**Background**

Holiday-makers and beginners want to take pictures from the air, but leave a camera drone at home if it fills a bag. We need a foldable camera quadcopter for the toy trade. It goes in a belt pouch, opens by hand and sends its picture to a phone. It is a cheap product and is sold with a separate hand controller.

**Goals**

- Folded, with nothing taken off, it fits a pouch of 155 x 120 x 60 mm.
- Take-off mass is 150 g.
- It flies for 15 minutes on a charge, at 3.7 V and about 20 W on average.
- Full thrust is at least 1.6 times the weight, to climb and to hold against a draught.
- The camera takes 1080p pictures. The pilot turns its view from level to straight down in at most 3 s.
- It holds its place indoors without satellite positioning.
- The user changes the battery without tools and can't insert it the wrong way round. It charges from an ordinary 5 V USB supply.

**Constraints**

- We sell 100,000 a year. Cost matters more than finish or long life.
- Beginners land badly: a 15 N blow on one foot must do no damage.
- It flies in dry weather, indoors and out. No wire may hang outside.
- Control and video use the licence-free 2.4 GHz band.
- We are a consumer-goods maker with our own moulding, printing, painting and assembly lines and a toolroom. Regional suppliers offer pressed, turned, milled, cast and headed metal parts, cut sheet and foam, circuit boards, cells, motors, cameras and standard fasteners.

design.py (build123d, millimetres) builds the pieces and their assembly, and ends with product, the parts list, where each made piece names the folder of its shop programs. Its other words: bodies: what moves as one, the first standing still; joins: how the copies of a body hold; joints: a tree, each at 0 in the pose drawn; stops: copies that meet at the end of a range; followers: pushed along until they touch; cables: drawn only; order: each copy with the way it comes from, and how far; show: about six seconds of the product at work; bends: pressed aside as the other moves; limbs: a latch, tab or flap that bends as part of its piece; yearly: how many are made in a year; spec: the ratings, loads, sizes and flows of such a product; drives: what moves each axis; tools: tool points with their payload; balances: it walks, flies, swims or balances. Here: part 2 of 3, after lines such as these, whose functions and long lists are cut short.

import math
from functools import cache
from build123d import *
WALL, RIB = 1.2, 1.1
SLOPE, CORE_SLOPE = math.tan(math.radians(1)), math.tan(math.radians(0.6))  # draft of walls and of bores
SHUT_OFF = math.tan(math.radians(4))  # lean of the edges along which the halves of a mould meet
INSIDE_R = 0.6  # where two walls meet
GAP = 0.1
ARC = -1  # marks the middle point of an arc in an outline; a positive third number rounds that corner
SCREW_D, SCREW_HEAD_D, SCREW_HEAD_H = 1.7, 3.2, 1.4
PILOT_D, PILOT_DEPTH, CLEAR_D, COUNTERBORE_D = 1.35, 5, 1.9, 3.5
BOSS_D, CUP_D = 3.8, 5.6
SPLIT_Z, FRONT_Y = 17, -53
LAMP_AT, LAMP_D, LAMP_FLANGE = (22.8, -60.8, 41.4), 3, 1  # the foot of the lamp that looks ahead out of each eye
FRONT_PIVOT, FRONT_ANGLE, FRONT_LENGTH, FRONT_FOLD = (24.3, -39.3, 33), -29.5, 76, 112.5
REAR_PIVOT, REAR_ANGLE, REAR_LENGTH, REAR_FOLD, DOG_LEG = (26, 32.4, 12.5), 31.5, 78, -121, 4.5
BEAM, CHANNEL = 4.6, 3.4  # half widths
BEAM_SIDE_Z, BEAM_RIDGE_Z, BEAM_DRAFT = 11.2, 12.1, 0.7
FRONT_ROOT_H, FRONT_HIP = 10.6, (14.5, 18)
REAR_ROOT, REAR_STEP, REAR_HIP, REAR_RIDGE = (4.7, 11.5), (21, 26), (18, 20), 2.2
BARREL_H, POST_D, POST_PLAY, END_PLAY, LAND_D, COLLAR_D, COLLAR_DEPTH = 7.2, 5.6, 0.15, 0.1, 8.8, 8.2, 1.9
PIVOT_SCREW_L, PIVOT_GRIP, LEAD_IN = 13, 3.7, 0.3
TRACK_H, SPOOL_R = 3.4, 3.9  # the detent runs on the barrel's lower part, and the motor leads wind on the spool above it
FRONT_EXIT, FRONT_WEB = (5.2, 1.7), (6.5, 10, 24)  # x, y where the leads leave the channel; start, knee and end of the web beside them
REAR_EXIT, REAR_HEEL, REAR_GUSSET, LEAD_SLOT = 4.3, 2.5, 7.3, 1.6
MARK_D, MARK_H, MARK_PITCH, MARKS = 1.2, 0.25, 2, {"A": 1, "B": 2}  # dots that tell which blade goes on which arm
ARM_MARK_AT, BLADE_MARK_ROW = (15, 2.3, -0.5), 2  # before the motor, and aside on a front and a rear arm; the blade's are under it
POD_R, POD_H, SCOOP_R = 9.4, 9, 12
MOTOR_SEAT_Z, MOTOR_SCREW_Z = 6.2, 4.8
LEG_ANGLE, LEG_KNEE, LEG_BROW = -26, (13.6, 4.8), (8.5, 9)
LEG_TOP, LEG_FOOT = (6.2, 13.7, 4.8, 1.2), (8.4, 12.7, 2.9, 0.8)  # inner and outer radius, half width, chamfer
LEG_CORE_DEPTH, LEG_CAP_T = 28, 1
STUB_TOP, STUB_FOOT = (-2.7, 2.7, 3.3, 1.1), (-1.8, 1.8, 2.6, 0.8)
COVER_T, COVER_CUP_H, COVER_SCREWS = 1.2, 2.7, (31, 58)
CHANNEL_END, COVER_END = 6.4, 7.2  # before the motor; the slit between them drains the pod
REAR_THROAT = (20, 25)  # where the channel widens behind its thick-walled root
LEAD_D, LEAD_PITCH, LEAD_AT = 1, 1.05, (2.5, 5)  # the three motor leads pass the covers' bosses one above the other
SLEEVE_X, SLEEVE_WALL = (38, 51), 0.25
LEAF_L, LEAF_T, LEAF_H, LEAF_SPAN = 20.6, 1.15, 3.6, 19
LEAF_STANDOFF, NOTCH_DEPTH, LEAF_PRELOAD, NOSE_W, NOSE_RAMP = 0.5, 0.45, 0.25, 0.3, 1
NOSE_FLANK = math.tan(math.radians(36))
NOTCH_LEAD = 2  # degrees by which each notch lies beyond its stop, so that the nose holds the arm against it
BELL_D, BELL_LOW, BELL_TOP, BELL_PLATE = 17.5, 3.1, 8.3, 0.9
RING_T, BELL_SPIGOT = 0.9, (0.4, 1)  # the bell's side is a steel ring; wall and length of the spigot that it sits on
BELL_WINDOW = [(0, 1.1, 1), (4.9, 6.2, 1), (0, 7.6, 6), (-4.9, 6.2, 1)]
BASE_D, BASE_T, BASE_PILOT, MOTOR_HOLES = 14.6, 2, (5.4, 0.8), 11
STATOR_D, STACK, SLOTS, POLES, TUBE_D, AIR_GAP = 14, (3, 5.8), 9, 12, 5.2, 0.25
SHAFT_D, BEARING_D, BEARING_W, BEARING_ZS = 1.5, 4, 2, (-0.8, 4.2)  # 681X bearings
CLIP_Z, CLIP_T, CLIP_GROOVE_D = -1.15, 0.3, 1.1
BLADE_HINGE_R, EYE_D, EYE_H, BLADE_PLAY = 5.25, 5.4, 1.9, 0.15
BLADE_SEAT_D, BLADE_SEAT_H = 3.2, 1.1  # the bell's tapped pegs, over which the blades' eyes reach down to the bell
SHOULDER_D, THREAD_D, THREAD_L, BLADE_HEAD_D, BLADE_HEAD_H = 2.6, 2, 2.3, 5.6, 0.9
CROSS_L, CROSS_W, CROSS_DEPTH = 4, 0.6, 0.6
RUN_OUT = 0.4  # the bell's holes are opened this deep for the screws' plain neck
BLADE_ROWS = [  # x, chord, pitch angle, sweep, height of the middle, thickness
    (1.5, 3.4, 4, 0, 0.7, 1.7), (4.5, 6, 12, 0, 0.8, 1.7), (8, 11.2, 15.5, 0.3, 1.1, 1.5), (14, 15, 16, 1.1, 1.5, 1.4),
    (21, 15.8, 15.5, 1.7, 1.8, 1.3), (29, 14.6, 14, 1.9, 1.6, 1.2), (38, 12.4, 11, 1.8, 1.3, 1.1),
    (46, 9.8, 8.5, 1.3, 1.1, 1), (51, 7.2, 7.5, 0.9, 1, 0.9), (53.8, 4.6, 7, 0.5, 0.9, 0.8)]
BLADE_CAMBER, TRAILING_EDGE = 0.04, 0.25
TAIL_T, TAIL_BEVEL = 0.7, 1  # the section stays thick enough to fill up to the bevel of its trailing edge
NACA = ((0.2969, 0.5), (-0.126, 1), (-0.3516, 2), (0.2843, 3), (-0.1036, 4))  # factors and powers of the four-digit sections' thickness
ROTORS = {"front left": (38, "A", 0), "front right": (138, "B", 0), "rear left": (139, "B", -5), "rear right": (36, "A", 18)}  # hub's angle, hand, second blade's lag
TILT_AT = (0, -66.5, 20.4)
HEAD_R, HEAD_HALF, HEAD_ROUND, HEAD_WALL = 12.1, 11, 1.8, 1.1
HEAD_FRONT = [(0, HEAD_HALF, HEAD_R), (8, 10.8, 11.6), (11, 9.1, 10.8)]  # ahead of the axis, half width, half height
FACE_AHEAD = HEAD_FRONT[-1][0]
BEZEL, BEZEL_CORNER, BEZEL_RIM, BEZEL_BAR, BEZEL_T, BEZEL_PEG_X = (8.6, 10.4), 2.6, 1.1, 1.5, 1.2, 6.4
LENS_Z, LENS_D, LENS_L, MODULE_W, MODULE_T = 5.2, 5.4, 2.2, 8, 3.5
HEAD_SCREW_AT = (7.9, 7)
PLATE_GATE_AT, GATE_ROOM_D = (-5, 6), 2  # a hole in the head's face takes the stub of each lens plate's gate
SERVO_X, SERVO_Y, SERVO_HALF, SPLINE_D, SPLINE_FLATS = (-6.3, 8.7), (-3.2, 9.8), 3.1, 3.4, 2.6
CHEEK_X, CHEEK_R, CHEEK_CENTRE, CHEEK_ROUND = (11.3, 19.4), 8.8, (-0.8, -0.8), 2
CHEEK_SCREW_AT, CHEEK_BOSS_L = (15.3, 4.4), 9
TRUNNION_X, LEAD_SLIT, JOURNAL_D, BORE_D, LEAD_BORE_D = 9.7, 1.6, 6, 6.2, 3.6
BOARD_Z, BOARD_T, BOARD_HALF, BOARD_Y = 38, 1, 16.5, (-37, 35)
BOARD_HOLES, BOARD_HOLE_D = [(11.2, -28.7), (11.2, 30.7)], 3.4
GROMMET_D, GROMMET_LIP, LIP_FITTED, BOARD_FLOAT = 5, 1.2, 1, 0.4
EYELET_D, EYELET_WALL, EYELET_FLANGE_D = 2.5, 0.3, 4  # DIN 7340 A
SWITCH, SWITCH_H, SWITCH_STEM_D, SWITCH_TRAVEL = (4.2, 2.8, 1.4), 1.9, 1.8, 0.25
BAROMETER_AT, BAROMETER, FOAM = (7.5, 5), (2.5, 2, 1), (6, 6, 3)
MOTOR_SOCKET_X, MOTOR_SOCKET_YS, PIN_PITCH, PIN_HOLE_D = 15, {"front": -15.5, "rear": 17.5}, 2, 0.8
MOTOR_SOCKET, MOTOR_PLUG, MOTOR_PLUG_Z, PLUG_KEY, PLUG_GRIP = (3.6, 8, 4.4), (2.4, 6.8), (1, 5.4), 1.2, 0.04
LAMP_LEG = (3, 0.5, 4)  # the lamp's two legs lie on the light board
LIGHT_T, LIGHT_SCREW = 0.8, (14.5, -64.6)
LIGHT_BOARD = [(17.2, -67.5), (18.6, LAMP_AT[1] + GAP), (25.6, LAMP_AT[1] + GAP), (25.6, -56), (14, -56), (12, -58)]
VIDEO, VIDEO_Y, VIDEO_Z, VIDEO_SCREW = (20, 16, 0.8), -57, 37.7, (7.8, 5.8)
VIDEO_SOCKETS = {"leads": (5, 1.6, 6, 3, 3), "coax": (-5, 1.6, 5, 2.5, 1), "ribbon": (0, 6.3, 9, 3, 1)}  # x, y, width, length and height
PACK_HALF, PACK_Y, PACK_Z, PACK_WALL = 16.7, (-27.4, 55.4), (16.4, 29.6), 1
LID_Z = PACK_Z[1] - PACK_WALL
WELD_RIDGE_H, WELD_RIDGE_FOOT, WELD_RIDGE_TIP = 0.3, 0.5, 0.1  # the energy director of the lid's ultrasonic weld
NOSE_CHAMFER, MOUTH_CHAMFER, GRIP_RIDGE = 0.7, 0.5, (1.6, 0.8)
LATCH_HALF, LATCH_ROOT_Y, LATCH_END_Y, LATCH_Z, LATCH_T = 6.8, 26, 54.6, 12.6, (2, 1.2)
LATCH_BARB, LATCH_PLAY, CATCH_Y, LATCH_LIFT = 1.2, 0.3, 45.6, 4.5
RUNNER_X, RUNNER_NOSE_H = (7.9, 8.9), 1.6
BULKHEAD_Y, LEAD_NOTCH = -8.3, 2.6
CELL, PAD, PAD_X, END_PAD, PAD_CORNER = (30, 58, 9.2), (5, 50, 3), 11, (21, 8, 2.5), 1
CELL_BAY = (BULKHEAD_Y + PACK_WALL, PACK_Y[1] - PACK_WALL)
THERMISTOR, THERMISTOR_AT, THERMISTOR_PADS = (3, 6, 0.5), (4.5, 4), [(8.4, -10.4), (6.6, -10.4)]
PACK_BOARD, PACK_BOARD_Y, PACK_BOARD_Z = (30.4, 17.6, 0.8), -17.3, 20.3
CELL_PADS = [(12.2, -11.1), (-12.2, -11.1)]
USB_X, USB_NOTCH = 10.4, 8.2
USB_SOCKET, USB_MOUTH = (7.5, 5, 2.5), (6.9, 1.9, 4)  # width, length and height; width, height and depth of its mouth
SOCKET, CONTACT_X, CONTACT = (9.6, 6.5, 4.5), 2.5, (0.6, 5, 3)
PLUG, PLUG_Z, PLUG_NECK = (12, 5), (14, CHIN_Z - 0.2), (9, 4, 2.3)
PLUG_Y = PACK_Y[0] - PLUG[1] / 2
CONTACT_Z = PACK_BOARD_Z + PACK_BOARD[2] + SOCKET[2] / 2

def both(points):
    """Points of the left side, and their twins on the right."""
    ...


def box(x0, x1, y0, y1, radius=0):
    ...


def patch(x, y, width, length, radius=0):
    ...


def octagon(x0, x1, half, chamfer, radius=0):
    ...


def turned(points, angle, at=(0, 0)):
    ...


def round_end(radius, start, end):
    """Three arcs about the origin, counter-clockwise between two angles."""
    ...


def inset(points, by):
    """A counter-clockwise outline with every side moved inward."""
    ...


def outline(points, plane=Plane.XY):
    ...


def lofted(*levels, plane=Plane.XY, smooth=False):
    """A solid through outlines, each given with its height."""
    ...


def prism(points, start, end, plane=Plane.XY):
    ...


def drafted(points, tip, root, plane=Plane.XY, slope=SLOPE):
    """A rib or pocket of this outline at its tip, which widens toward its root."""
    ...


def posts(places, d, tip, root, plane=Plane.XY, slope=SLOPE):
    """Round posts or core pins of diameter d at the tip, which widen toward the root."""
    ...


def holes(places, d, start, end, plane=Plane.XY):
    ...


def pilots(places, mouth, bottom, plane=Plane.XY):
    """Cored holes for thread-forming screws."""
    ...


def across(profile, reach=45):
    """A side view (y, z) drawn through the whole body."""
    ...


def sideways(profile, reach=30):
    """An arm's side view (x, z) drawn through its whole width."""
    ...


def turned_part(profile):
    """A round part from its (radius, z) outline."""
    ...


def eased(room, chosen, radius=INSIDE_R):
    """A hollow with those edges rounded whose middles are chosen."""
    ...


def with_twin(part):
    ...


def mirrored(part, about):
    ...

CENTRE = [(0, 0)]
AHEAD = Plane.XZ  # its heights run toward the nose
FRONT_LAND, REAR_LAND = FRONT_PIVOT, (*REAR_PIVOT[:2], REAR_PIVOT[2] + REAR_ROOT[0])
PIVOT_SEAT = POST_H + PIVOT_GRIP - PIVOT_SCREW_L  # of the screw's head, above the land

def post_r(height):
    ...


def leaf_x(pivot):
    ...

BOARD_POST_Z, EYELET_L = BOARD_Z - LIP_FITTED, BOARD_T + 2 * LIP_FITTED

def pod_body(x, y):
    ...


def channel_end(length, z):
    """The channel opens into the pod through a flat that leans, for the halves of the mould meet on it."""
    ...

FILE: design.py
def pod_room(x, y):
    """The cup under the motor, with the scoop round its bell; the flat and two seats for the motor's base stay."""
    with BuildPart() as room:
        with Locations((x, y)):
            add(turned_part([(0, WALL), (POD_R - WALL - 0.15, WALL, INSIDE_R), (POD_R - WALL, POD_H), (POD_R - 0.3, POD_H), (SCOOP_R, BEAM_RIDGE_Z + 0.2), (0, BEAM_RIDGE_Z + 0.2)]))
        for angle in (90, -90):
            seat = [(BASE_PILOT[0] / 2 + GAP, -CUP_D / 2, 2), (12, -CUP_D / 2), (12, CUP_D / 2), (BASE_PILOT[0] / 2 + GAP, CUP_D / 2, 2)]
            add(drafted(turned(seat, angle, (x, y)), MOTOR_SEAT_Z, 0), mode=Mode.SUBTRACT)
        add(sideways([(x - SCOOP_R, 0), channel_end(x, 0), channel_end(x, POD_H), (x - SCOOP_R, POD_H)]), mode=Mode.SUBTRACT)
    return room.part


def motor_screws(x, y):
    return [(x, y + way * MOTOR_HOLES / 2) for way in (1, -1)]


def arm_screw_holes(x, y):
    with BuildPart() as pins:
        add(posts(motor_screws(x, y), COUNTERBORE_D, MOTOR_SCREW_Z, -1))
        add(holes(motor_screws(x, y), 1.8, MOTOR_SCREW_Z, MOTOR_SEAT_Z))
        add(pilots([(at, y) for at in COVER_SCREWS], COVER_CUP_H, COVER_CUP_H + PILOT_DEPTH))
    return pins.part


def spool(low):
    return posts(CENTRE, 2 * SPOOL_R - 0.1, low + BARREL_H, low + TRACK_H - 0.5, slope=CORE_SLOPE)


def barrel_cuts(low, exit_x, exit_y, angles):
    """The bore with its two lead-ins, the rebate round the spool, and the detent's notches for open and folded."""
    high, track, lead_in = low + BARREL_H, low + TRACK_H, LEAD_IN * 2 / 3
    mouth, top = [post_r(height) + POST_PLAY / 2 for height in (0, BARREL_H)]
    floor, flare = BEAM - NOTCH_DEPTH, 1.5 * NOSE_FLANK + NOSE_W / 2
    notch = [(floor, NOSE_W / 2), (floor, -NOSE_W / 2), (floor + 1.5, -flare), (floor + 1.5, flare)]
    with BuildPart() as cuts:
        add(drafted([(-7, -5), (-3.5, -5), (0, 0), (0, exit_y), (exit_x, exit_y), (exit_x, BEAM + 0.5), (-7, BEAM + 0.5)], track, high + 1))
        add(spool(low), mode=Mode.SUBTRACT)
        add(turned_part([(0, low), (mouth + lead_in, low), (mouth, low + lead_in), (top, high - GAP), (top + GAP, high), (top + GAP, high + 1), (0, high + 1)]))
        for angle in angles:
            add(lofted((low, turned(notch, angle)), (high + GAP, turned(inset(notch, -0.08), angle))))
    return cuts.part


def with_marks(arm, x, y, hand):
    """An arm with the dots of its blades' hand sunk into its top."""
    with BuildPart() as marked:
        add(arm)
        for k in range(MARKS[hand]):
            at = (x - ARM_MARK_AT[0] - k * MARK_PITCH, y)
            top = max(point.Z for point, _ in arm.find_intersection_points(Axis((*at, 0), (0, 0, 1))))
            add(holes([at], MARK_D, top - MARK_H, top + 1), mode=Mode.SUBTRACT)
    return marked.part


def channel_roof(length, root):
    """The side view of an arm's hollow, from the given points at its root to the pod."""
    end, low = length - CHANNEL_END, POD_H - 1.3
    return sideways([(-1, -1), channel_end(length, -1), channel_end(length, low), (end - 3.2, low), (end - 6.2, BEAM_SIDE_Z - 0.9), *root])


def channel_plan(start, end, throat=None, play=0):
    """An arm's hollow from above, about the beam's middle; before its throat it is a slot for the leads."""
    narrow, wide = LEAD_SLOT / 2 - play, CHANNEL - play
    root = [(narrow, start), (narrow, throat[0] + play), (wide, throat[1] + play)] if throat else [(wide, start)]
    return turned(both([*root, (wide, end)]), -90)


def lead_recess(x, near, far, low):
    """The recess by which the leads leave an arm's root. Its end lies at x on the underside and leans, for the halves of the mould meet on it."""
    spread = math.tan(math.radians(BEAM_DRAFT))
    return lofted(*[(z, box(x - 0.8, x + SHUT_OFF * (z - low), near - spread * z, far + spread * z)) for z in (0, BEAM_RIDGE_Z + 1)])


def front_recess():
    return lead_recess(*FRONT_EXIT, BEAM + 1, 0)


@cache
def front_channel():
    (exit_x, exit_y), start, root = FRONT_EXIT, FRONT_WEB[0], FRONT_ROOT_H - WALL
    plan = [(start, -CHANNEL), (FRONT_LENGTH, -CHANNEL), (FRONT_LENGTH, CHANNEL), (exit_x - 0.3, CHANNEL), (exit_x - 0.3, exit_y + GAP), (start, exit_y + GAP)]
    with BuildPart() as channel:
        add(lofted((-0.5, plan), (BEAM_SIDE_Z, inset(plan, 0.14))))
        add(channel_roof(FRONT_LENGTH, [(FRONT_HIP[1], BEAM_SIDE_Z - 0.9), (FRONT_HIP[0], root), (-1, root)]), mode=Mode.INTERSECT)
    return channel.part


def front_web():
    """It takes over from the wall that ends where the leads leave."""
    (start, knee, end), top = FRONT_WEB, FRONT_ROOT_H - WALL / 2
    side = FRONT_EXIT[1] - GAP
    with BuildPart() as web:
        add(drafted(box(start - 1, end, side - WALL, side), 0, top + 1))
        add(sideways([(start - 0.5, 0), (knee, 0), (end - 1, top + 0.5), (FRONT_HIP[1], top + 0.5), (FRONT_HIP[0], top), (start - 0.5, top)]), mode=Mode.INTERSECT)
    return web.part


def leg_place():
    return Location((FRONT_LENGTH, 0, 0), (0, 0, LEG_ANGLE))


def leg_brow(drop=0):
    """The sloping top of the leg, which is its cap: x runs down the slope."""
    slope = Vector(LEG_KNEE[0] - LEG_BROW[0], 0, LEG_KNEE[1] - LEG_BROW[1])
    return Plane(origin=(LEG_BROW[0], 0, LEG_BROW[1]), x_dir=slope, z_dir=slope.cross(Vector(0, 1, 0))).offset(-drop)


def leg_section(depth):
    share = depth / FRONT_PIVOT[2]
    return octagon(*[top + (foot - top) * share for top, foot in zip(LEG_TOP, LEG_FOOT)])


def leg_body():
    top = leg_section(0)
    return lofted((-FRONT_PIVOT[2], inset(leg_section(FRONT_PIVOT[2]), 0.3)), (0.4 - FRONT_PIVOT[2], leg_section(FRONT_PIVOT[2])), (0, top), (POD_H - 0.3, inset(top, 0.15)))


def leg_core(wall=WALL):
    top = inset(leg_section(0), wall)
    return lofted((-LEG_CORE_DEPTH, inset(leg_section(LEG_CORE_DEPTH), wall - 0.1)), (0, top), (POD_H + 1, inset(top, -0.15)))


@cache
def front_arm():
    length, (exit_x, exit_y) = FRONT_LENGTH, FRONT_EXIT
    barrel = round_end(BEAM, math.degrees(math.asin(exit_y / BEAM)), 270)
    plan = [(length - 4, -BEAM), (length - 4, BEAM), (exit_x, BEAM), FRONT_EXIT, *barrel]
    with BuildPart() as beam:
        extrude(outline(plan), BEAM_RIDGE_Z + 0.1, dir=(0, 0, 1), taper=BEAM_DRAFT)
        add(sideways([(-6, 0), (length, 0), (length, 14), (FRONT_HIP[1] + 3, 14), (FRONT_HIP[0], FRONT_ROOT_H), (5.5, FRONT_ROOT_H),
                      (4.8, BARREL_H), (-6, BARREL_H)]), mode=Mode.INTERSECT)
        add(prism(both([(BEAM + 0.4, -1), (BEAM + 0.4, BEAM_SIDE_Z - 0.15), (0, BEAM_RIDGE_Z)]), -6, length, Plane.YZ), mode=Mode.INTERSECT)
        add(front_recess(), mode=Mode.SUBTRACT)
    with BuildPart() as arm:
        add(beam.part)
        add(pod_body(length, 0))
        with Locations(leg_place()):
            add(leg_body())
            seat = [leg_brow(LEG_CAP_T).from_local_coords((run, 0)) for run in (0, 9)]
            add(sideways([*[(p.X, p.Z) for p in seat], (seat[1].X, 12), (seat[0].X, 12)], LEG_TOP[2] + 0.1), mode=Mode.SUBTRACT)
            add(leg_core(), mode=Mode.SUBTRACT)
        add(pod_room(length, 0), mode=Mode.SUBTRACT)
        add(eased(front_channel(), lambda middle: middle.Z > POD_H and abs(middle.Y) > CHANNEL - 0.3 and FRONT_WEB[0] + 1 < middle.X < length - SCOOP_R), mode=Mode.SUBTRACT)
        add(front_web())
        add(posts([(x, 0) for x in COVER_SCREWS], BOSS_D - 0.3, COVER_CUP_H, BEAM_SIDE_Z))
        add(arm_screw_holes(length, 0), mode=Mode.SUBTRACT)
        notches = [180 - FRONT_ANGLE - fold for fold in (-NOTCH_LEAD, FRONT_FOLD + NOTCH_LEAD)]
        add(barrel_cuts(0, BEAM, exit_y + 0.3, notches), mode=Mode.SUBTRACT)
    return arm.part


@cache
def make_front_arm_left():
    return with_marks(front_arm(), FRONT_LENGTH, ARM_MARK_AT[1], ROTORS["front left"][1])


@cache
def make_front_arm_right():
    return with_marks(mirrored(front_arm(), Plane.XZ), FRONT_LENGTH, -ARM_MARK_AT[1], ROTORS["front right"][1])


@cache
def make_leg_cap():
    """It lies on the leg's sloping top; the plug under it finds the hollow."""
    run, half = math.dist(LEG_KNEE, LEG_BROW), LEG_TOP[2] - 0.1
    with BuildPart() as cap:
        add(prism([(0.1, -half), (run - 0.8, -half), (run + 0.5, 1.2 - half), (run + 0.5, half - 1.2), (run - 0.8, half), (0.1, half)], -LEG_CAP_T, 0))
        add(prism(box(2.2, run - 1.2, 2.2 - half, half - 2.2), -LEG_CAP_T - 0.5, -LEG_CAP_T))
    return cap.part


REAR_UNDERSIDE = [(-8, REAR_ROOT[0]), (REAR_STEP[0], REAR_ROOT[0]), (REAR_STEP[1], 0)]


def rear_recess():
    return lead_recess(REAR_EXIT, DOG_LEG - (LEAD_SLOT + GAP) / 2, DOG_LEG + (LEAD_SLOT + GAP) / 2, REAR_ROOT[0])


@cache
def rear_channel():
    plan = turned(channel_plan(REAR_EXIT - 0.5, REAR_LENGTH, REAR_THROAT), 0, (0, DOG_LEG))
    with BuildPart() as channel:
        add(lofted((-0.5, inset(plan, -0.06)), (BEAM_SIDE_Z, inset(plan, 0.08))))
        add(channel_roof(REAR_LENGTH, [(REAR_HIP[0], REAR_ROOT[1] - 1), (-1, REAR_ROOT[1] - 1)]), mode=Mode.INTERSECT)
    return channel.part


def stub_core(wall=1):
    at = (REAR_LENGTH, DOG_LEG)
    return lofted((-7, turned(patch(0, 0, 4.3 - 2 * wall, 5.7 - 2 * wall, 0.6), 0, at)), (WALL + 0.1, turned(patch(0, 0, 5.2 - 2 * wall, 6.2 - 2 * wall, 0.6), 0, at)))


@cache
def rear_arm():
    length, near, far = REAR_LENGTH, DOG_LEG - BEAM, DOG_LEG + BEAM
    inner, outer = DOG_LEG - LEAD_SLOT / 2 - GAP, DOG_LEG + LEAD_SLOT / 2 + GAP
    barrel = round_end(BEAM, math.degrees(math.asin(inner / BEAM)), 320)
    plan = [(REAR_GUSSET, near), (length - 4, near), (length - 4, far), (REAR_HEEL, far), (REAR_HEEL, outer), (REAR_EXIT, outer), (REAR_EXIT, inner), *barrel]
    with BuildPart() as beam:
        extrude(outline(inset(plan, -0.05)), BEAM_RIDGE_Z + 0.1, dir=(0, 0, 1), taper=BEAM_DRAFT)
        add(sideways([*REAR_UNDERSIDE, (length, 0), (length, 14), (REAR_HIP[1] + 3, 14), (REAR_HIP[0], REAR_ROOT[1]), (-8, REAR_ROOT[1])]), mode=Mode.INTERSECT)
        add(prism([(-8, -1), (far + 0.4, -1), (far + 0.4, BEAM_SIDE_Z + 0.3), (DOG_LEG + REAR_RIDGE, BEAM_RIDGE_Z), (near, BEAM_SIDE_Z + 0.5),
                   (-8, BEAM_SIDE_Z + 0.5)], -8, length, Plane.YZ), mode=Mode.INTERSECT)
        add(rear_recess(), mode=Mode.SUBTRACT)
    with BuildPart() as arm:
        add(beam.part)
        add(spool(REAR_ROOT[0]))
        add(pod_body(length, DOG_LEG))
        with Locations((length, DOG_LEG)):
            add(lofted((-REAR_PIVOT[2], octagon(*STUB_FOOT)), (0, octagon(*STUB_TOP))))
        add(pod_room(length, DOG_LEG), mode=Mode.SUBTRACT)
        add(stub_core(), mode=Mode.SUBTRACT)
        add(eased(rear_channel(), lambda middle: middle.Z > POD_H and abs(middle.Y - DOG_LEG) > LEAD_SLOT / 4 and middle.X < length - SCOOP_R), mode=Mode.SUBTRACT)
        add(posts([(x, DOG_LEG) for x in COVER_SCREWS], BOSS_D - 0.3, COVER_CUP_H, BEAM_SIDE_Z))
        add(arm_screw_holes(length, DOG_LEG), mode=Mode.SUBTRACT)
        notches = [180 - REAR_ANGLE - fold for fold in (NOTCH_LEAD, REAR_FOLD - NOTCH_LEAD)]
        add(barrel_cuts(REAR_ROOT[0], REAR_HEEL + 0.8, inner - 0.6, notches), mode=Mode.SUBTRACT)
    return arm.part


@cache
def make_rear_arm_left():
    return with_marks(rear_arm(), REAR_LENGTH, DOG_LEG + ARM_MARK_AT[2], ROTORS["rear left"][1])


@cache
def make_rear_arm_right():
    return with_marks(mirrored(rear_arm(), Plane.XZ), REAR_LENGTH, -DOG_LEG - ARM_MARK_AT[2], ROTORS["rear right"][1])


COVER_SEAT_Z = COVER_CUP_H - WALL


def arm_cover(underside, throat=None):
    """The strip that closes an arm's channel, with a cup for each screw."""
    screws = [(x, 0) for x in COVER_SCREWS]
    upper = [(x + 0.4 * (0 < k < len(underside) - 1), z + COVER_T) for k, (x, z) in enumerate(underside)]
    with BuildPart() as cover:
        add(sideways([*underside, *reversed(upper)]))
        add(prism(channel_plan(0, REAR_LENGTH, throat, 0.15), -1, BEAM_SIDE_Z), mode=Mode.INTERSECT)
        add(holes(screws, CUP_D - 0.2, 0, COVER_CUP_H))
        add(holes(screws, COUNTERBORE_D, 0, COVER_SEAT_Z), mode=Mode.SUBTRACT)
        add(holes(screws, CLEAR_D, 0, COVER_CUP_H), mode=Mode.SUBTRACT)
    return cover.part


@cache
def make_front_arm_cover():
    return arm_cover([(FRONT_WEB[1] + 1.8, 0), (FRONT_LENGTH - COVER_END, 0)])


@cache
def make_rear_arm_cover():
    return arm_cover([(REAR_EXIT + 0.9, REAR_ROOT[0]), *REAR_UNDERSIDE[1:], (REAR_LENGTH - COVER_END, 0)], REAR_THROAT)


@cache
def make_detent_leaf():
    """A strip along x whose nose, on +z, drops into the barrel's notches; it fits either way up, and the barrel comes down on the nose's ramp."""
    rise = LEAF_STANDOFF + NOTCH_DEPTH + LEAF_PRELOAD
    with BuildPart() as leaf:
        add(prism(patch(0, 0, LEAF_L, LEAF_H), 0, LEAF_T))
        add(lofted((LEAF_T, patch(0, 0, NOSE_W + 2 * rise * NOSE_FLANK, LEAF_H)), (LEAF_T + rise, patch(0, 0, NOSE_W, LEAF_H - 2 * NOSE_RAMP))))
    return leaf.part


@cache
def make_lead_sleeve():
    """Shrunk round a motor's three leads and stuck to the channel's wall, it takes their pull."""
    with BuildPart() as sleeve:
        with BuildSketch(Plane.YZ.offset(SLEEVE_X[0])):
            SlotCenterToCenter(2 * LEAD_PITCH, LEAD_PITCH + 2 * SLEEVE_WALL, rotation=90)
            SlotCenterToCenter(2 * LEAD_PITCH, LEAD_PITCH, rotation=90, mode=Mode.SUBTRACT)
        extrude(amount=SLEEVE_X[1] - SLEEVE_X[0])
    return sleeve.part


# ---- Blades
def blade_point(row, share, side=0):
    """A point (y, z) at this share of the chord from the leading edge: on the camber line, or on the upper (1) or lower (-1) face."""
    _, chord, pitch, sweep, height, thickness = row
    half = 5 * (thickness - TAIL_T / 3) * sum(factor * share ** power for factor, power in NACA) + share * TAIL_T / 2
    y, z = turned([((share - 0.5) * chord, 0)], -pitch, (sweep, height))[0]
    return y, z + 4 * BLADE_CAMBER * chord * share * (1 - share) + side * half


def aerofoil(row):
    steps, bevel, (y, z) = range(-8, 9), 1 - TAIL_BEVEL / row[1], blade_point(row, 1)
    points = [blade_point(row, bevel * (1 - math.cos(k * math.pi / 16)), math.copysign(1, k)) for k in steps]
    with BuildSketch(Plane.YZ.offset(row[0])) as section:
        with BuildLine():
            add(Edge.make_spline([Vector(point) for point in points], parameters=list(steps)))
            Polyline(points[-1], (y, z + TRAILING_EDGE / 2), (y, z - TRAILING_EDGE / 2), points[0])
        make_face()
    return section.sketch

@cache
def marked_blade(hand):
    """It turns clockwise, seen from above."""
    sections, marked = [aerofoil(row) for row in BLADE_ROWS], BLADE_ROWS[BLADE_MARK_ROW]
    with BuildPart() as part:
        loft(sections)
        add(holes(CENTRE, EYE_D, -BLADE_SEAT_H, EYE_H))
        add(holes(CENTRE, SHOULDER_D + 0.2, 0, EYE_H), mode=Mode.SUBTRACT)
        add(holes(CENTRE, BLADE_SEAT_D + 0.25, -BLADE_SEAT_H, GAP), mode=Mode.SUBTRACT)
        for k in range(MARKS[hand]):
            y, z = blade_point(marked, 0.3 + k * MARK_PITCH / marked[1], -1)
            add(holes([(marked[0], y)], MARK_D, z - MARK_H, z + 0.6))
    return part.part


@cache
def make_blade_a():
    return marked_blade("A")


@cache
def make_blade_b():
    return mirrored(marked_blade("B"), Plane.XZ)


BLADE_HEAD_Z = EYE_H + BLADE_PLAY
BLADE_SCREW_TOP = BLADE_HEAD_Z + BLADE_HEAD_H
BLADE_SCREW = [(0, -THREAD_L), (THREAD_D / 2 - 0.2, -THREAD_L), (THREAD_D / 2, 0.2 - THREAD_L), (THREAD_D / 2, 0), (SHOULDER_D / 2, 0),
               (SHOULDER_D / 2, BLADE_HEAD_Z), (BLADE_HEAD_D / 2, BLADE_HEAD_Z), (BLADE_HEAD_D / 2, BLADE_SCREW_TOP - 0.3),
               (BLADE_HEAD_D / 2 - 0.3, BLADE_SCREW_TOP), (0, BLADE_SCREW_TOP)]


def cross(length, width):
    quarter = [(length / 2, -width / 2), (length / 2, width / 2), (width / 2, width / 2)]
    return [point for angle in (0, 90, 180, 270) for point in turned(quarter, angle)]


@cache
def make_blade_screw():
    """M2 shoulder screw: it tightens on the bell and leaves the blade free."""
    with BuildPart() as screw:
        add(turned_part(BLADE_SCREW))
        add(prism(cross(CROSS_L, CROSS_W), BLADE_SCREW_TOP - CROSS_DEPTH, BLADE_SCREW_TOP), mode=Mode.SUBTRACT)
    return screw.part


# ---- Motor, bought complete; only its bell is seen
BLADE_HINGES = both([(BLADE_HINGE_R, 0)])
BLADE_SEAT_Z = BELL_TOP + BLADE_SEAT_H
BELL_BOSS_Z = BLADE_SEAT_Z - THREAD_L  # 0.7 over the coils
RING_R = BELL_D / 2 - RING_T


@cache
def make_motor_base():
    low, high = BEARING_ZS[0], BEARING_ZS[1] + BEARING_W
    with BuildPart() as base:
        add(turned_part([(BEARING_D / 2, low), (BASE_PILOT[0] / 2, low), (BASE_PILOT[0] / 2, 0), (BASE_D / 2, 0), (BASE_D / 2, BASE_T), (TUBE_D / 2, BASE_T),
                         (TUBE_D / 2, high), (BEARING_D / 2, high), (BEARING_D / 2, BEARING_ZS[1]), (1.7, BEARING_ZS[1]), (1.7, low + BEARING_W), (BEARING_D / 2, low + BEARING_W)]))
        add(with_twin(prism([(3.2, -2, 1), (9, -5), (9, 5), (3.2, 2, 1)], 0, BASE_T)), mode=Mode.SUBTRACT)
        add(holes(motor_screws(0, 0), 1.6, 0, BASE_T), mode=Mode.SUBTRACT)
    return base.part


@cache
def make_motor_stator():
    with BuildPart() as stator:
        with BuildSketch(Plane.XY.offset(STACK[0])):
            Circle(STATOR_D / 2)
            Circle(STATOR_D / 2 - 0.6, mode=Mode.SUBTRACT)
            with PolarLocations(STATOR_D / 2, SLOTS, start_angle=180 / SLOTS):
                Rectangle(2, 1.1, mode=Mode.SUBTRACT)
            with PolarLocations(4.8, SLOTS):
                Rectangle(3.8, 1.1)
            Circle(3.4)
            Circle(TUBE_D / 2, mode=Mode.SUBTRACT)
        extrude(amount=STACK[1] - STACK[0])
    return stator.part


@cache
def make_motor_winding():
    with BuildPart() as coil:
        add(lofted((3.6, box(-1.1, 1.1, STACK[0] - 0.55, STACK[1] + 0.5, 0.6)), (6.1, box(-1.8, 1.8, STACK[0] - 0.65, STACK[1] + 0.6, 0.9)), plane=Plane.YZ))
        add(prism(box(-0.55, 0.55, *STACK), 3, 7, Plane.YZ), mode=Mode.SUBTRACT)
    with BuildPart() as winding:
        with PolarLocations(0, SLOTS):
            add(coil.part)
        add(turned_part(box(3.9, 4.6, STACK[0] - 0.8, STACK[0] - 0.3)))
    return winding.part


@cache
def make_motor_bearing():
    with BuildPart() as bearing:
        add(turned_part(box(SHAFT_D / 2, BEARING_D / 2, 0, BEARING_W)))
        for z in (0, BEARING_W):
            add(turned_part(box(1.1, 1.7, z - 0.15, z + 0.15)), mode=Mode.SUBTRACT)
    return bearing.part


@cache
def make_motor_shaft():
    with BuildPart() as shaft:
        add(holes(CENTRE, SHAFT_D, CLIP_Z - 0.6, BELL_TOP - 0.2))
        add(turned_part(box(CLIP_GROOVE_D / 2, SHAFT_D, CLIP_Z, CLIP_Z + CLIP_T)), mode=Mode.SUBTRACT)
    return shaft.part


@cache
def make_motor_clip():
    with BuildPart() as clip:
        add(turned_part(box(CLIP_GROOVE_D / 2, 1.4, CLIP_Z, CLIP_Z + CLIP_T)))
        add(prism(box(0, 2, -0.4, 0.4), CLIP_Z, CLIP_Z + CLIP_T), mode=Mode.SUBTRACT)
    return clip.part


@cache
def make_motor_bell():
    r, plate_z, hub_z = BELL_D / 2, BELL_TOP - BELL_PLATE, BEARING_ZS[1] + BEARING_W + 0.05
    spigot_r, spigot_z = RING_R - BELL_SPIGOT[0], plate_z - BELL_SPIGOT[1]
    with BuildPart() as bell:
        add(turned_part([(SHAFT_D / 2, hub_z), (1.1, hub_z), (1.6, plate_z), (spigot_r, plate_z), (spigot_r, spigot_z), (RING_R, spigot_z), (RING_R, plate_z),
                         (r, plate_z), (r, BELL_TOP - 0.7), (r - 0.7, BELL_TOP), (SHAFT_D / 2, BELL_TOP)]))
        add(holes(BLADE_HINGES, 3.6, BELL_BOSS_Z, plate_z))
        add(holes(BLADE_HINGES, BLADE_SEAT_D, BELL_TOP, BLADE_SEAT_Z))
        add(holes(BLADE_HINGES, THREAD_D, BELL_BOSS_Z, BLADE_SEAT_Z), mode=Mode.SUBTRACT)
        add(holes(BLADE_HINGES, THREAD_D + GAP, BLADE_SEAT_Z - RUN_OUT, BLADE_SEAT_Z), mode=Mode.SUBTRACT)
        for angle in (0, 180):
            add(prism(turned([(x, y + 0.3, radius) for x, y, radius in inset(BELL_WINDOW, 0.4)], angle), plate_z - 0.1, BELL_TOP), mode=Mode.SUBTRACT)
        add(holes([turned([(6.7, 0)], angle)[0] for angle in (33, 147, 213, 327)], 1.3, plate_z - 0.1, BELL_TOP), mode=Mode.SUBTRACT)
    return bell.part


@cache
def make_motor_flux_ring():
    """Bright-plated steel, which closes the magnets' flux behind them."""
    return turned_part(box(RING_R, BELL_D / 2, BELL_LOW, BELL_TOP - BELL_PLATE))


@cache
def make_motor_magnets():
    inner = STATOR_D / 2 + AIR_GAP
    with BuildPart() as ring:
        with BuildSketch(Plane.XY.offset(BELL_LOW)):
            Circle(RING_R)
            Circle(inner, mode=Mode.SUBTRACT)
            with PolarLocations(inner, POLES):
                Rectangle(0.8, 0.6, mode=Mode.SUBTRACT)
        extrude(amount=3)
    return ring.part


# ---- Camera head and cheeks
HEAD_SCREWS = [HEAD_SCREW_AT, (-HEAD_SCREW_AT[0], -HEAD_SCREW_AT[1])]
LENSES = [(0, LENS_Z), (0, -LENS_Z)]
FACE_INSIDE = FACE_AHEAD - HEAD_WALL


def head_section(half_width, half_height, wall):
    return patch(0, 0, 2 * (half_width - wall), 2 * (half_height - wall), HEAD_ROUND * (1 + (HEAD_HALF - half_width) / 3) - wall * 0.9)


@cache
def head_front_body(wall=0):
    start, knee, face = HEAD_FRONT
    return lofted((-wall / 10, head_section(*start[1:], wall)), (knee[0] - wall / 4, head_section(*knee[1:], wall)),
                  (face[0] - wall, head_section(face[1] + wall / 3, face[2] + wall / 6, wall)), plane=AHEAD)


@cache
def head_back_body(wall=0):
    """Half a drum about the tilt axis, with rounded edges."""
    radius, half = HEAD_R - wall, HEAD_HALF - wall
    with BuildPart() as drum:
        add(holes(CENTRE, 2 * radius, -half - 1, half + 1, Plane.YZ))
        add(prism(both([(half + 13 * SLOPE, -13), (half - 13 * SLOPE, 13)]), -13, 13), mode=Mode.INTERSECT)
        fillet([edge for edge in drum.edges() if abs(edge.center().X) > half - 1], HEAD_ROUND - wall * 0.9)
        add(prism(box(-15, 15, -wall / 10, 15), -15, 15), mode=Mode.INTERSECT)
    return drum.part


def trunnion_seats():
    """Their ends lean from the seam toward each shell's side, for the halves of the mould meet on them."""
    reach = HEAD_HALF + SHUT_OFF * BORE_D / 2
    with BuildPart() as seats:
        add(holes(CENTRE, BORE_D, -HEAD_HALF - 1, HEAD_HALF + 1, Plane.YZ))
        add(prism(both([(reach - SHUT_OFF * BORE_D, -BORE_D), (reach, 0), (reach - SHUT_OFF * BORE_D, BORE_D)]), -BORE_D, BORE_D), mode=Mode.INTERSECT)
    return seats.part


@cache
def make_head_front():
    with BuildPart() as inside:
        add(posts(HEAD_SCREWS, BOSS_D + 0.6, 0, FACE_AHEAD, AHEAD))
        # ribs that locate the camera module and bear on the servo
        add(with_twin(drafted(box(MODULE_W / 2 + 0.25, MODULE_W / 2 + 0.25 + WALL, -2, 3.4), -SERVO_Y[0] + GAP, FACE_AHEAD, AHEAD)))
        add(head_front_body(HEAD_WALL / 2), mode=Mode.INTERSECT)
    with BuildPart() as shell:
        add(head_front_body())
        add(head_front_body(HEAD_WALL), mode=Mode.SUBTRACT)
        add(inside.part)
        add(trunnion_seats(), mode=Mode.SUBTRACT)
        add(pilots(HEAD_SCREWS, 0, PILOT_DEPTH, AHEAD), mode=Mode.SUBTRACT)
        add(holes(LENSES, LENS_D + 0.1, FACE_INSIDE - 0.1, FACE_AHEAD, AHEAD), mode=Mode.SUBTRACT)
        add(holes(both([(BEZEL_PEG_X, 0)]), 1.1, FACE_INSIDE - 0.1, FACE_AHEAD, AHEAD), mode=Mode.SUBTRACT)
        add(holes([PLATE_GATE_AT, *turned([PLATE_GATE_AT], 180)], GATE_ROOM_D, FACE_INSIDE - 0.1, FACE_AHEAD, AHEAD), mode=Mode.SUBTRACT)
    return shell.part


@cache
def make_head_back():
    with BuildPart() as inside:
        add(posts(HEAD_SCREWS, CUP_D - 0.2, 0, -HEAD_R, AHEAD))
        # ribs that cradle the servo
        add(with_twin(drafted(box(1.5, 1.5 + WALL, -HEAD_R, HEAD_R), -1, -HEAD_R, AHEAD)))
        add(drafted(box(SERVO_X[0] - 0.25 - WALL, SERVO_X[0] - 0.25, -HEAD_R / 4, HEAD_R / 4), -5, -HEAD_R, AHEAD))
        add(head_back_body(HEAD_WALL / 2), mode=Mode.INTERSECT)
        add(drafted(box(-4, 4, -SERVO_HALF - 0.05, SERVO_HALF + 0.05), -SERVO_Y[1] - 0.05, 1, AHEAD), mode=Mode.SUBTRACT)
    with BuildPart() as shell:
        add(head_back_body())
        add(head_back_body(HEAD_WALL), mode=Mode.SUBTRACT)
        add(inside.part)
        fillet([edge for edge in shell.edges() if edge.length > 2 * HEAD_R and 1 < abs((edge @ 0.5).X) < 4], INSIDE_R)  # the ribs' roots
        add(trunnion_seats(), mode=Mode.SUBTRACT)
        add(posts(HEAD_SCREWS, COUNTERBORE_D - 0.1, -WALL, -HEAD_R, AHEAD), mode=Mode.SUBTRACT)
        add(holes(HEAD_SCREWS, CLEAR_D, -WALL, 0, AHEAD), mode=Mode.SUBTRACT)
    return shell.part


def bezel_window(play=0):
    """The upper opening of the bezel."""
    half, top, corner = BEZEL[0] - BEZEL_RIM, BEZEL[1] - BEZEL_RIM, BEZEL_CORNER - 0.6
    return inset(both([(half, BEZEL_BAR / 2, 1.2), (half, top - corner, 1), (half - corner, top, 1)]), play)


@cache
def make_bezel():
    with BuildPart() as bezel:
        add(prism(octagon(-BEZEL[0], BEZEL[0], BEZEL[1], BEZEL_CORNER, 1.5), 0, BEZEL_T))
        for angle in (0, 180):
            add(prism(turned(bezel_window(), angle), 0, BEZEL_T), mode=Mode.SUBTRACT)
        add(holes(both([(BEZEL_PEG_X, 0)]), 1, -1, 0))
    return bezel.part


@cache
def make_lens_plate():
    with BuildPart() as plate:
        add(prism(bezel_window(0.08), 0, BEZEL_T - 0.05))
        add(holes(LENSES[:1], LENS_D + 0.1, 0, BEZEL_T), mode=Mode.SUBTRACT)
    return plate.part


LENS_BARREL = [(LENS_D / 2, 0), (LENS_D / 2, LENS_L), (LENS_D / 2 - 0.7, LENS_L), (1.3, LENS_L - 0.5), (0.8, LENS_L - 0.3, ARC), (0.25, LENS_L - 0.2), (0, LENS_L - 0.2)]


@cache
def make_dummy_lens():
    return turned_part([(0, 0.2), (1.2, 0.2), (1.3, -WALL), (LENS_D / 2 + 0.8, -WALL), (LENS_D / 2 + 0.8, 0), *LENS_BARREL])


@cache
def make_camera_module():
    with BuildPart() as module:
        add(prism(patch(0, 0, MODULE_W, MODULE_W, 0.5), -MODULE_T, 0))
        add(turned_part([(0, 0), *LENS_BARREL]))
    return module.part


def spline(play=0):
    with BuildPart() as shaft:
        add(holes(CENTRE, SPLINE_D + play, SERVO_X[1], CHEEK_X[0] + 0.3 + play / 2, Plane.YZ))
        add(prism(patch(0, 0, SPLINE_D + 1, SPLINE_FLATS + play), 0, CHEEK_X[1], Plane.YZ), mode=Mode.INTERSECT)
    return shaft.part


@cache
def make_tilt_servo():
    with BuildPart() as case:
        add(prism(box(*SERVO_Y, -SERVO_HALF, SERVO_HALF, 0.6), *SERVO_X, Plane.YZ))
        add(holes(CENTRE, SPLINE_D - 0.7, SERVO_X[1] - 3, SERVO_X[1], Plane.YZ), mode=Mode.SUBTRACT)
    return case.part


@cache
def make_tilt_servo_output():
    with BuildPart() as output:
        add(spline())
        add(holes(CENTRE, SPLINE_D - 0.8, SERVO_X[1] - 2.9, SERVO_X[1], Plane.YZ))
    return output.part


CHEEK_BACK = FRONT_Y - TILT_AT[1]
CHEEK_BOSS_Y = CHEEK_BACK - CHEEK_BOSS_L


@cache
def cheek_body(wall=0):
    (y, z), r, back = CHEEK_CENTRE, CHEEK_R - wall, CHEEK_BACK + wall / 10
    inner, outer, lean = CHEEK_X[0] + wall, CHEEK_X[1] - wall, 25 * SLOPE * 0.8
    with BuildPart() as body:
        add(prism([(y - 0.15, z - r), (back, z - r - 0.25), (back, z + r + 0.25), (y - 0.15, z + r), (y - r, z, ARC)], CHEEK_X[0] - 1, CHEEK_X[1] + 1, Plane.YZ))
        add(prism([(inner + lean, back - 25), (outer - lean, back - 25), (outer, back), (inner, back)], -15, 15), mode=Mode.INTERSECT)
        fillet([edge for edge in body.edges() if edge.center().X > outer - 1 and edge.center().Y < back - 1], CHEEK_ROUND - wall)
    return body.part


def cheek():
    """The left cheek without the hole in its trunnion."""
    r = JOURNAL_D / 2
    with BuildPart() as room:
        add(cheek_body(WALL))
        add(across([(-12, 1.9), (CHEEK_BOSS_Y, 2.1), (CHEEK_BOSS_Y, 12), (-12, 12)]), mode=Mode.SUBTRACT)
    with BuildPart() as part:
        add(cheek_body())
        add(room.part, mode=Mode.SUBTRACT)
        with Locations(Plane.YZ):
            add(turned_part([(0, TRUNNION_X), (r - 0.3, TRUNNION_X), (r, TRUNNION_X + 0.3), (r, HEAD_HALF + GAP), (r + 1, HEAD_HALF + GAP), (r + 1, CHEEK_X[0] + 0.7), (0, CHEEK_X[0] + 0.7)]))
        add(posts([CHEEK_SCREW_AT], COUNTERBORE_D - 0.1, WALL - CHEEK_BOSS_Y, 12, AHEAD, SLOPE / 1.5), mode=Mode.SUBTRACT)
        add(holes([CHEEK_SCREW_AT], CLEAR_D, -CHEEK_BOSS_Y, WALL - CHEEK_BOSS_Y, AHEAD), mode=Mode.SUBTRACT)
    return part.part


@cache
def make_cheek_left():
    """Its trunnion takes the servo's output by two flats."""
    with BuildPart() as part:
        add(cheek())
        add(spline(0.1), mode=Mode.SUBTRACT)
    return part.part


def trunnion_bore():
    ends = TRUNNION_X - 1, CHEEK_X[0] + WALL + 0.4
    with BuildPart() as way:
        add(holes(CENTRE, LEAD_BORE_D, *ends, Plane.YZ))
        add(prism(box(0, CHEEK_BACK, -LEAD_SLIT / 2, LEAD_SLIT / 2), *ends, Plane.YZ))
    return way.part


@cache
def make_cheek_right():
    """The camera's and the servo's leads pass through its trunnion, into which they are laid through a slit."""
    with BuildPart() as part:
        add(cheek())
        add(trunnion_bore(), mode=Mode.SUBTRACT)
    return mirrored(part.part, Plane.YZ)


# ---- Boards and what stands on them
MAIN_BOARD = box(-BOARD_HALF, BOARD_HALF, *BOARD_Y, 2)
MOTOR_SOCKETS = {f"{end} {side}": (way * MOTOR_SOCKET_X, y) for end, y in MOTOR_SOCKET_YS.items() for side, way in (("left", 1), ("right", -1))}


def bare_board(edge, thickness, places=(), d=0):
    with BuildPart() as board:
        add(prism(edge, 0, thickness))
        if places:
            add(holes(places, d, 0, thickness), mode=Mode.SUBTRACT)
    return board.part


@cache
def make_main_board():
    return bare_board(MAIN_BOARD, BOARD_T, both(BOARD_HOLES), BOARD_HOLE_D)


@cache
def make_light_board():
    return bare_board(both(LIGHT_BOARD), LIGHT_T, both([LIGHT_SCREW]), CLEAR_D)


@cache
def make_pack_board():
    return bare_board(patch(0, PACK_BOARD_Y, *PACK_BOARD[:2], 1), PACK_BOARD[2])


@cache
def make_video_module():
    """A bought Wi-Fi camera board with its shield, a socket for each camera and one for its leads, all on top."""
    t = VIDEO[2]
    with BuildPart() as module:
        add(bare_board(patch(0, 0, *VIDEO[:2], 1), t, both([VIDEO_SCREW]), CLEAR_D))
        add(prism(patch(0, -4, 13, 6.5, 0.5), t, t + 1.4))
        for *place, height in VIDEO_SOCKETS.values():
            add(prism(patch(*place), t, t + height))
    return module.part


@cache
def make_motor_plug():
    """Its rib lets it in one way only."""
    low, top = MOTOR_PLUG_Z
    with BuildPart() as plug:
        add(prism(patch(0, 0, *MOTOR_PLUG), low, top))
        add(prism(box(-MOTOR_SOCKET[0] / 2, 0, -PLUG_KEY / 2, PLUG_KEY / 2), low, top))
        add(prism(patch(0, 0, MOTOR_PLUG[0], MOTOR_SOCKET[1]), top - 0.7, top))
    return plug.part


@cache
def make_motor_socket():
    with BuildPart() as socket:
        add(prism(patch(0, 0, *MOTOR_SOCKET[:2]), 0, MOTOR_SOCKET[2]))
        add(prism(patch(0, 0, MOTOR_PLUG[0] + GAP, MOTOR_PLUG[1] - PLUG_GRIP), *MOTOR_PLUG_Z), mode=Mode.SUBTRACT)
        add(prism(patch(-MOTOR_SOCKET[0] / 2, 0, MOTOR_SOCKET[0], PLUG_KEY + GAP), *MOTOR_PLUG_Z), mode=Mode.SUBTRACT)
    return socket.part


@cache
def make_eye_lamp():
    r = LAMP_D / 2
    with BuildPart() as lamp:
        add(turned_part([(0, 0), (r + 0.4, 0), (r + 0.4, LAMP_FLANGE), (r, LAMP_FLANGE), (r, 3.7), (r * math.sqrt(0.5), 3.7 + r * math.sqrt(0.5), ARC), (0, 3.7 + r)]))
        add(prism(patch(0, 0, *LAMP_LEG[:2]), -LAMP_LEG[2], 0))
    return lamp.part


@cache
def make_grommet():
    bore, waist, rim, top = EYELET_D / 2, BOARD_HOLE_D / 2, GROMMET_D / 2, BOARD_T + GROMMET_LIP
    return turned_part([(bore, -GROMMET_LIP), (rim, -GROMMET_LIP, 0.4), (rim, 0), (waist, 0), (waist, BOARD_T), (rim, BOARD_T), (rim, top, 0.4), (bore, top)])


@cache
def make_eyelet():
    """The screw clamps it on the post, and its length sets the grommet's squeeze."""
    bore, tube, flange, top = EYELET_D / 2 - EYELET_WALL, EYELET_D / 2, EYELET_FLANGE_D / 2, EYELET_L + EYELET_WALL
    return turned_part([(bore, 0), (tube, 0), (tube, EYELET_L), (flange, EYELET_L), (flange, top), (bore, top)])


@cache
def make_power_switch():
    with BuildPart() as switch:
        add(prism(patch(0, 0, *SWITCH[:2]), 0, SWITCH[2]))
        add(holes(CENTRE, SWITCH_STEM_D + GAP, 0.4, SWITCH[2]), mode=Mode.SUBTRACT)
    return switch.part


@cache
def make_power_switch_stem():
    return holes(CENTRE, SWITCH_STEM_D, 0.4 + SWITCH_TRAVEL, SWITCH_H)


@cache
def make_barometer():
    return prism(patch(0, 0, *BAROMETER[:2]), 0, BAROMETER[2])


@cache
def make_barometer_foam():
    """Open-cell foam, pressed over the sensor and glued to the board round it."""
    return prism(patch(0, 0, *FOAM[:2], PAD_CORNER), 0, FOAM[2])


def pan_screw(d, length, point):
    r, top = SCREW_HEAD_D / 2, SCREW_HEAD_H
    with BuildPart() as screw:
        add(turned_part([(0, -length), (d / 2 - point / 2, -length), (d / 2, point - length), (d / 2, 0), (r, 0), (r, top - 0.7), (r - 0.5, top - 0.1), (0, top - 0.1)]))
        add(prism(cross(1.9, 0.4), top - 0.8, top), mode=Mode.SUBTRACT)
    return screw.part


# ---- Battery pack and its plug
PACK = both([(PACK_HALF, PACK_Y[0], 1.6), (PACK_HALF, PACK_Y[1], 3)])
PACK_FLOOR_Z = PACK_Z[0] + PACK_WALL
CELL_Z = LID_Z - CELL[2]  # the pads, squeezed by a third, hold the cell against the lid
PACK_BOARD_TOP = PACK_BOARD_Z + PACK_BOARD[2]
FRONT_NOTCH, FRONT_NOTCH_Z = (-SOCKET[0] / 2 - 0.3, USB_X + USB_NOTCH / 2), PACK_BOARD_TOP - 0.2


def pack_body(wall=0):
    return lofted((PACK_Z[0] + wall, inset(PACK, wall + 0.15)), (LID_Z + wall / 10, inset(PACK, wall)))


def front_notch():
    return drafted(box(*FRONT_NOTCH, PACK_Y[0] - GAP, PACK_Y[0] + 2), FRONT_NOTCH_Z, LID_Z + 1, slope=SHUT_OFF)


def nose_chamfer(z, way):
    """The lead-in on the pack's upper (way 1) or lower (way -1) front edge."""
    front = PACK_Y[0]
    return across([(front - 1, z - way * (NOSE_CHAMFER + 1)), (front + NOSE_CHAMFER + 1, z + way), (front - 1, z + way)])


def latch_top(y):
    root, tip = LATCH_T
    return LATCH_Z + root + (tip - root) * (y - LATCH_ROOT_Y) / (LATCH_END_Y - LATCH_ROOT_Y)


@cache
def make_pack_tray():
    (front, back), low, barb, root = PACK_Y, PACK_Z[0], CATCH_Y - LATCH_PLAY, LATCH_ROOT_Y - LATCH_T[0]
    board_front, ridge = PACK_BOARD_Y - PACK_BOARD[1] / 2, LATCH_END_Y - GRIP_RIDGE[0]
    tongue = [(root + 0.5, LATCH_Z), (barb - 3.2, LATCH_Z), (barb - 0.6, LATCH_Z - LATCH_BARB), (barb, LATCH_Z - LATCH_BARB), (barb, LATCH_Z),
              (ridge, LATCH_Z), (ridge + 0.3, LATCH_Z - GRIP_RIDGE[1]), (LATCH_END_Y, LATCH_Z - GRIP_RIDGE[1]),
              *[(y, latch_top(y)) for y in (LATCH_END_Y, LATCH_ROOT_Y, root + 0.5)]]
    runner = [(front + 1, low + 0.5), (front + 1.8, low - RUNNER_NOSE_H), (root - 8, low - RUNNER_NOSE_H), (root - 1, LATCH_Z), (back, LATCH_Z), (back, low + 0.5)]
    with BuildPart() as runners:
        add(with_twin(drafted(box(*RUNNER_X, front, back - 0.3), LATCH_Z - 0.5, low + 1)))
        add(across(runner), mode=Mode.INTERSECT)
    with BuildPart() as tray:
        add(pack_body())
        add(eased(pack_body(PACK_WALL), lambda middle: middle.Z < PACK_FLOOR_Z + GAP), mode=Mode.SUBTRACT)
        add(nose_chamfer(low, -1), mode=Mode.SUBTRACT)
        # ledges under the board, and the bulkhead between board and cell with a notch for each lead
        add(with_twin(prism(box(PACK_HALF - 2.2, PACK_HALF - 0.6, board_front - 0.5, board_front + 11), low + 0.5, PACK_BOARD_Z)))
        add(drafted(box(0.6 - PACK_HALF, PACK_HALF - 0.6, BULKHEAD_Y + GAP, CELL_BAY[0] - GAP), LID_Z - GAP, low + 0.5))
        add(prism(box(-7, 7, BULKHEAD_Y - 0.9, BULKHEAD_Y + 0.3), low + 0.5, PACK_BOARD_Z))
        add(with_twin(drafted(patch(CELL_PADS[0][0], BULKHEAD_Y + 0.5, LEAD_NOTCH, 2), PACK_FLOOR_Z + 0.5, LID_Z)), mode=Mode.SUBTRACT)
        # the notch for the sockets; the lid's tab closes it from above
        add(front_notch(), mode=Mode.SUBTRACT)
        # runners, the bridge between them and the latch that springs from it; the floor over the latch has the slide's draft
        add(runners.part)
        add(drafted(box(-RUNNER_X[0] - 0.5, RUNNER_X[0] + 0.5, root, LATCH_ROOT_Y - GAP), LATCH_Z, low + 0.5))
        add(across([(root + 1, low - 0.35), (back - 0.4, low - 0.02), (back - 0.4, low + 0.5), (root + 1, low + 0.5)], LATCH_HALF))
        add(across(tongue, LATCH_HALF))
    return tray.part


def weld_ridge():
    """The lid's energy director as moulded. It runs along the middle of the tray's rim, into which it melts."""
    levels = (LID_Z - WELD_RIDGE_H, WELD_RIDGE_TIP), (LID_Z, WELD_RIDGE_FOOT)
    with BuildPart() as ridge:
        add(lofted(*[(z, inset(PACK, (PACK_WALL - width) / 2)) for z, width in levels]))
        add(lofted(*[(z, inset(PACK, (PACK_WALL + width) / 2)) for z, width in levels]), mode=Mode.SUBTRACT)
        add(front_notch(), mode=Mode.SUBTRACT)
    return ridge.part


@cache
def make_pack_lid():
    top, front, back = PACK_Z[1], *PACK_Y
    inside, tab_z = PACK_HALF - PACK_WALL - GAP, PACK_BOARD_TOP + SOCKET[2] + GAP
    spread = SHUT_OFF * (tab_z - FRONT_NOTCH_Z) - GAP / 2
    with BuildPart() as lid:
        add(prism(PACK, LID_Z, top))
        add(nose_chamfer(top, 1), mode=Mode.SUBTRACT)
        add(weld_ridge())
        # ribs that locate it and back the bulkhead, all clear of the cell
        add(with_twin(prism(box(inside - 0.9, inside, front + 3, BULKHEAD_Y - 1), LID_Z - 0.5, LID_Z)))
        add(with_twin(prism(box(END_PAD[0] / 2 + 1, inside - 1.8, CELL_BAY[1] - 1, CELL_BAY[1] - GAP), LID_Z - 0.5, LID_Z)))
        add(prism(box(-END_PAD[0] / 2, END_PAD[0] / 2, BULKHEAD_Y - RIB, BULKHEAD_Y), LID_Z - 1.5, LID_Z))
        add(drafted(box(FRONT_NOTCH[0] - spread, FRONT_NOTCH[1] + spread, front + 0.3, front + 1.2), tab_z, LID_Z, slope=SHUT_OFF))
        add(posts(both([(PACK_HALF - 2.4, PACK_BOARD_Y - 1.5)]), 1.4, PACK_BOARD_TOP, LID_Z))
        # a ridge for the finger that pinches against the latch
        add(prism(patch(0, back - 0.2 - GRIP_RIDGE[0] / 2, 2 * RUNNER_X[1], GRIP_RIDGE[0], 0.5), top, top + GRIP_RIDGE[1]))
    return lid.part


@cache
def make_cell():
    with BuildPart() as cell:
        Box(*CELL, align=(Align.CENTER, Align.CENTER, Align.MIN))
        fillet(cell.edges().filter_by(Axis.Y), 1.5)
    return cell.part


@cache
def make_cell_pad():
    return prism(patch(0, 0, *PAD[:2], PAD_CORNER), 0, PAD[2])


@cache
def make_cell_end_pad():
    return prism(patch(0, 0, *END_PAD[:2], PAD_CORNER), 0, END_PAD[2])


@cache
def make_thermistor():
    return prism(patch(0, 0, *THERMISTOR[:2], 0.5), -THERMISTOR[2], 0)


def contact_blade(x):
    return prism(box(x - CONTACT[0] / 2, x + CONTACT[0] / 2, PACK_Y[0] - 2, PACK_Y[0] + CONTACT[1]), CONTACT_Z - CONTACT[2] / 2, CONTACT_Z + CONTACT[2] / 2)


@cache
def make_pack_socket():
    with BuildPart() as socket:
        add(prism(box(-SOCKET[0] / 2, SOCKET[0] / 2, PACK_Y[0] + GAP, PACK_Y[0] + SOCKET[1]), PACK_BOARD_TOP, PACK_BOARD_TOP + SOCKET[2]))
        add(with_twin(contact_blade(CONTACT_X)), mode=Mode.SUBTRACT)
    return socket.part


@cache
def make_usb_socket():
    """Micro-USB: its mouth lies in the notch of the pack's front, with the contacts' tongue inside."""
    (width, length, height), (mouth_w, mouth_h, depth) = USB_SOCKET, USB_MOUTH
    front, middle = -PACK_Y[0] - GAP, PACK_BOARD_TOP + height / 2
    with BuildPart() as socket:
        add(prism(patch(USB_X, middle, width, height, 0.4), front - length, front, AHEAD))
        add(prism(patch(USB_X, middle, mouth_w, mouth_h, 0.3), front - depth, front, AHEAD), mode=Mode.SUBTRACT)
        add(prism(patch(USB_X, middle, 3.7, 0.6), front - depth - GAP, front - 0.8, AHEAD))
    return socket.part


@cache
def make_battery_plug():
    with BuildPart() as plug:
        add(prism(patch(0, PLUG_Y, *PLUG), *PLUG_Z))
        add(prism(patch(0, PLUG_Y, *PLUG_NECK[:2]), PLUG_Z[1], PLUG_Z[1] + PLUG_NECK[2]))
        add(with_twin(contact_blade(CONTACT_X)), mode=Mode.SUBTRACT)
    return plug.part


@cache
def make_battery_plug_blade():
    return contact_blade(0)


# ---- Where the pieces stand
class Arm:
    """One of the four arms: its frame, its motor's frame and those of its two blades."""

    def __init__(self, end, side):
        self.name, self.front, self.way = f"{end} {side}", end == "front", 1 if side == "left" else -1
        (x, y, z), angle, self.length, fold, aside = ((FRONT_PIVOT, FRONT_ANGLE, FRONT_LENGTH, FRONT_FOLD, 0) if self.front
                                                      else (REAR_PIVOT, REAR_ANGLE, REAR_LENGTH, REAR_FOLD, DOG_LEG))
        self.pivot, self.fold, self.aside = (self.way * x, y, z), self.way * fold, self.way * aside
        self.heading = angle if self.way > 0 else 180 - angle
        self.spin, self.hand, lag = ROTORS[self.name]
        self.lags = (0, lag)
        self.place = Location(self.pivot, (0, 0, self.heading))
        self.beam = self.place * Pos(0, self.aside)
        self.motor = self.beam * Pos(self.length, 0, MOTOR_SEAT_Z)
        self.leg_cap = self.beam * Pos(self.length, 0) * Rot(0, 0, self.way * LEG_ANGLE) * leg_brow().location
        self.rotor = self.motor * Rot(0, 0, self.spin - self.heading)
        self.blades = [self.rotor * Rot(0, 0, turn) * Pos(BLADE_HINGE_R, 0, BLADE_SEAT_Z) * Rot(0, 0, lag) for turn, lag in zip((0, 180), self.lags)]
        land = FRONT_LAND if self.front else REAR_LAND
        self.pivot_screw = Pos(self.way * x, y, land[2] + PIVOT_SEAT)
        self.leaf = Plane(origin=(self.way * (leaf_x(land) - LEAF_T / 2), y, land[2] + LEAF_H / 2), x_dir=(0, self.way, 0), z_dir=(self.way, 0, 0)).location
        self.socket = Location((*MOTOR_SOCKETS[self.name], BOARD_Z + BOARD_T), (0, 0, 90 - 90 * self.way))


ARMS = [Arm(end, side) for end in ("front", "rear") for side in ("left", "right")]
FRONT_LEFT, FRONT_RIGHT, REAR_LEFT, REAR_RIGHT = ARMS
HEAD = Location(TILT_AT)
FACE = HEAD * AHEAD.offset(FACE_AHEAD).location
FROM_BELOW, FROM_AHEAD, FROM_BEHIND = Rot(180, 0, 0), Rot(90, 0, 0), Rot(-90, 0, 0)
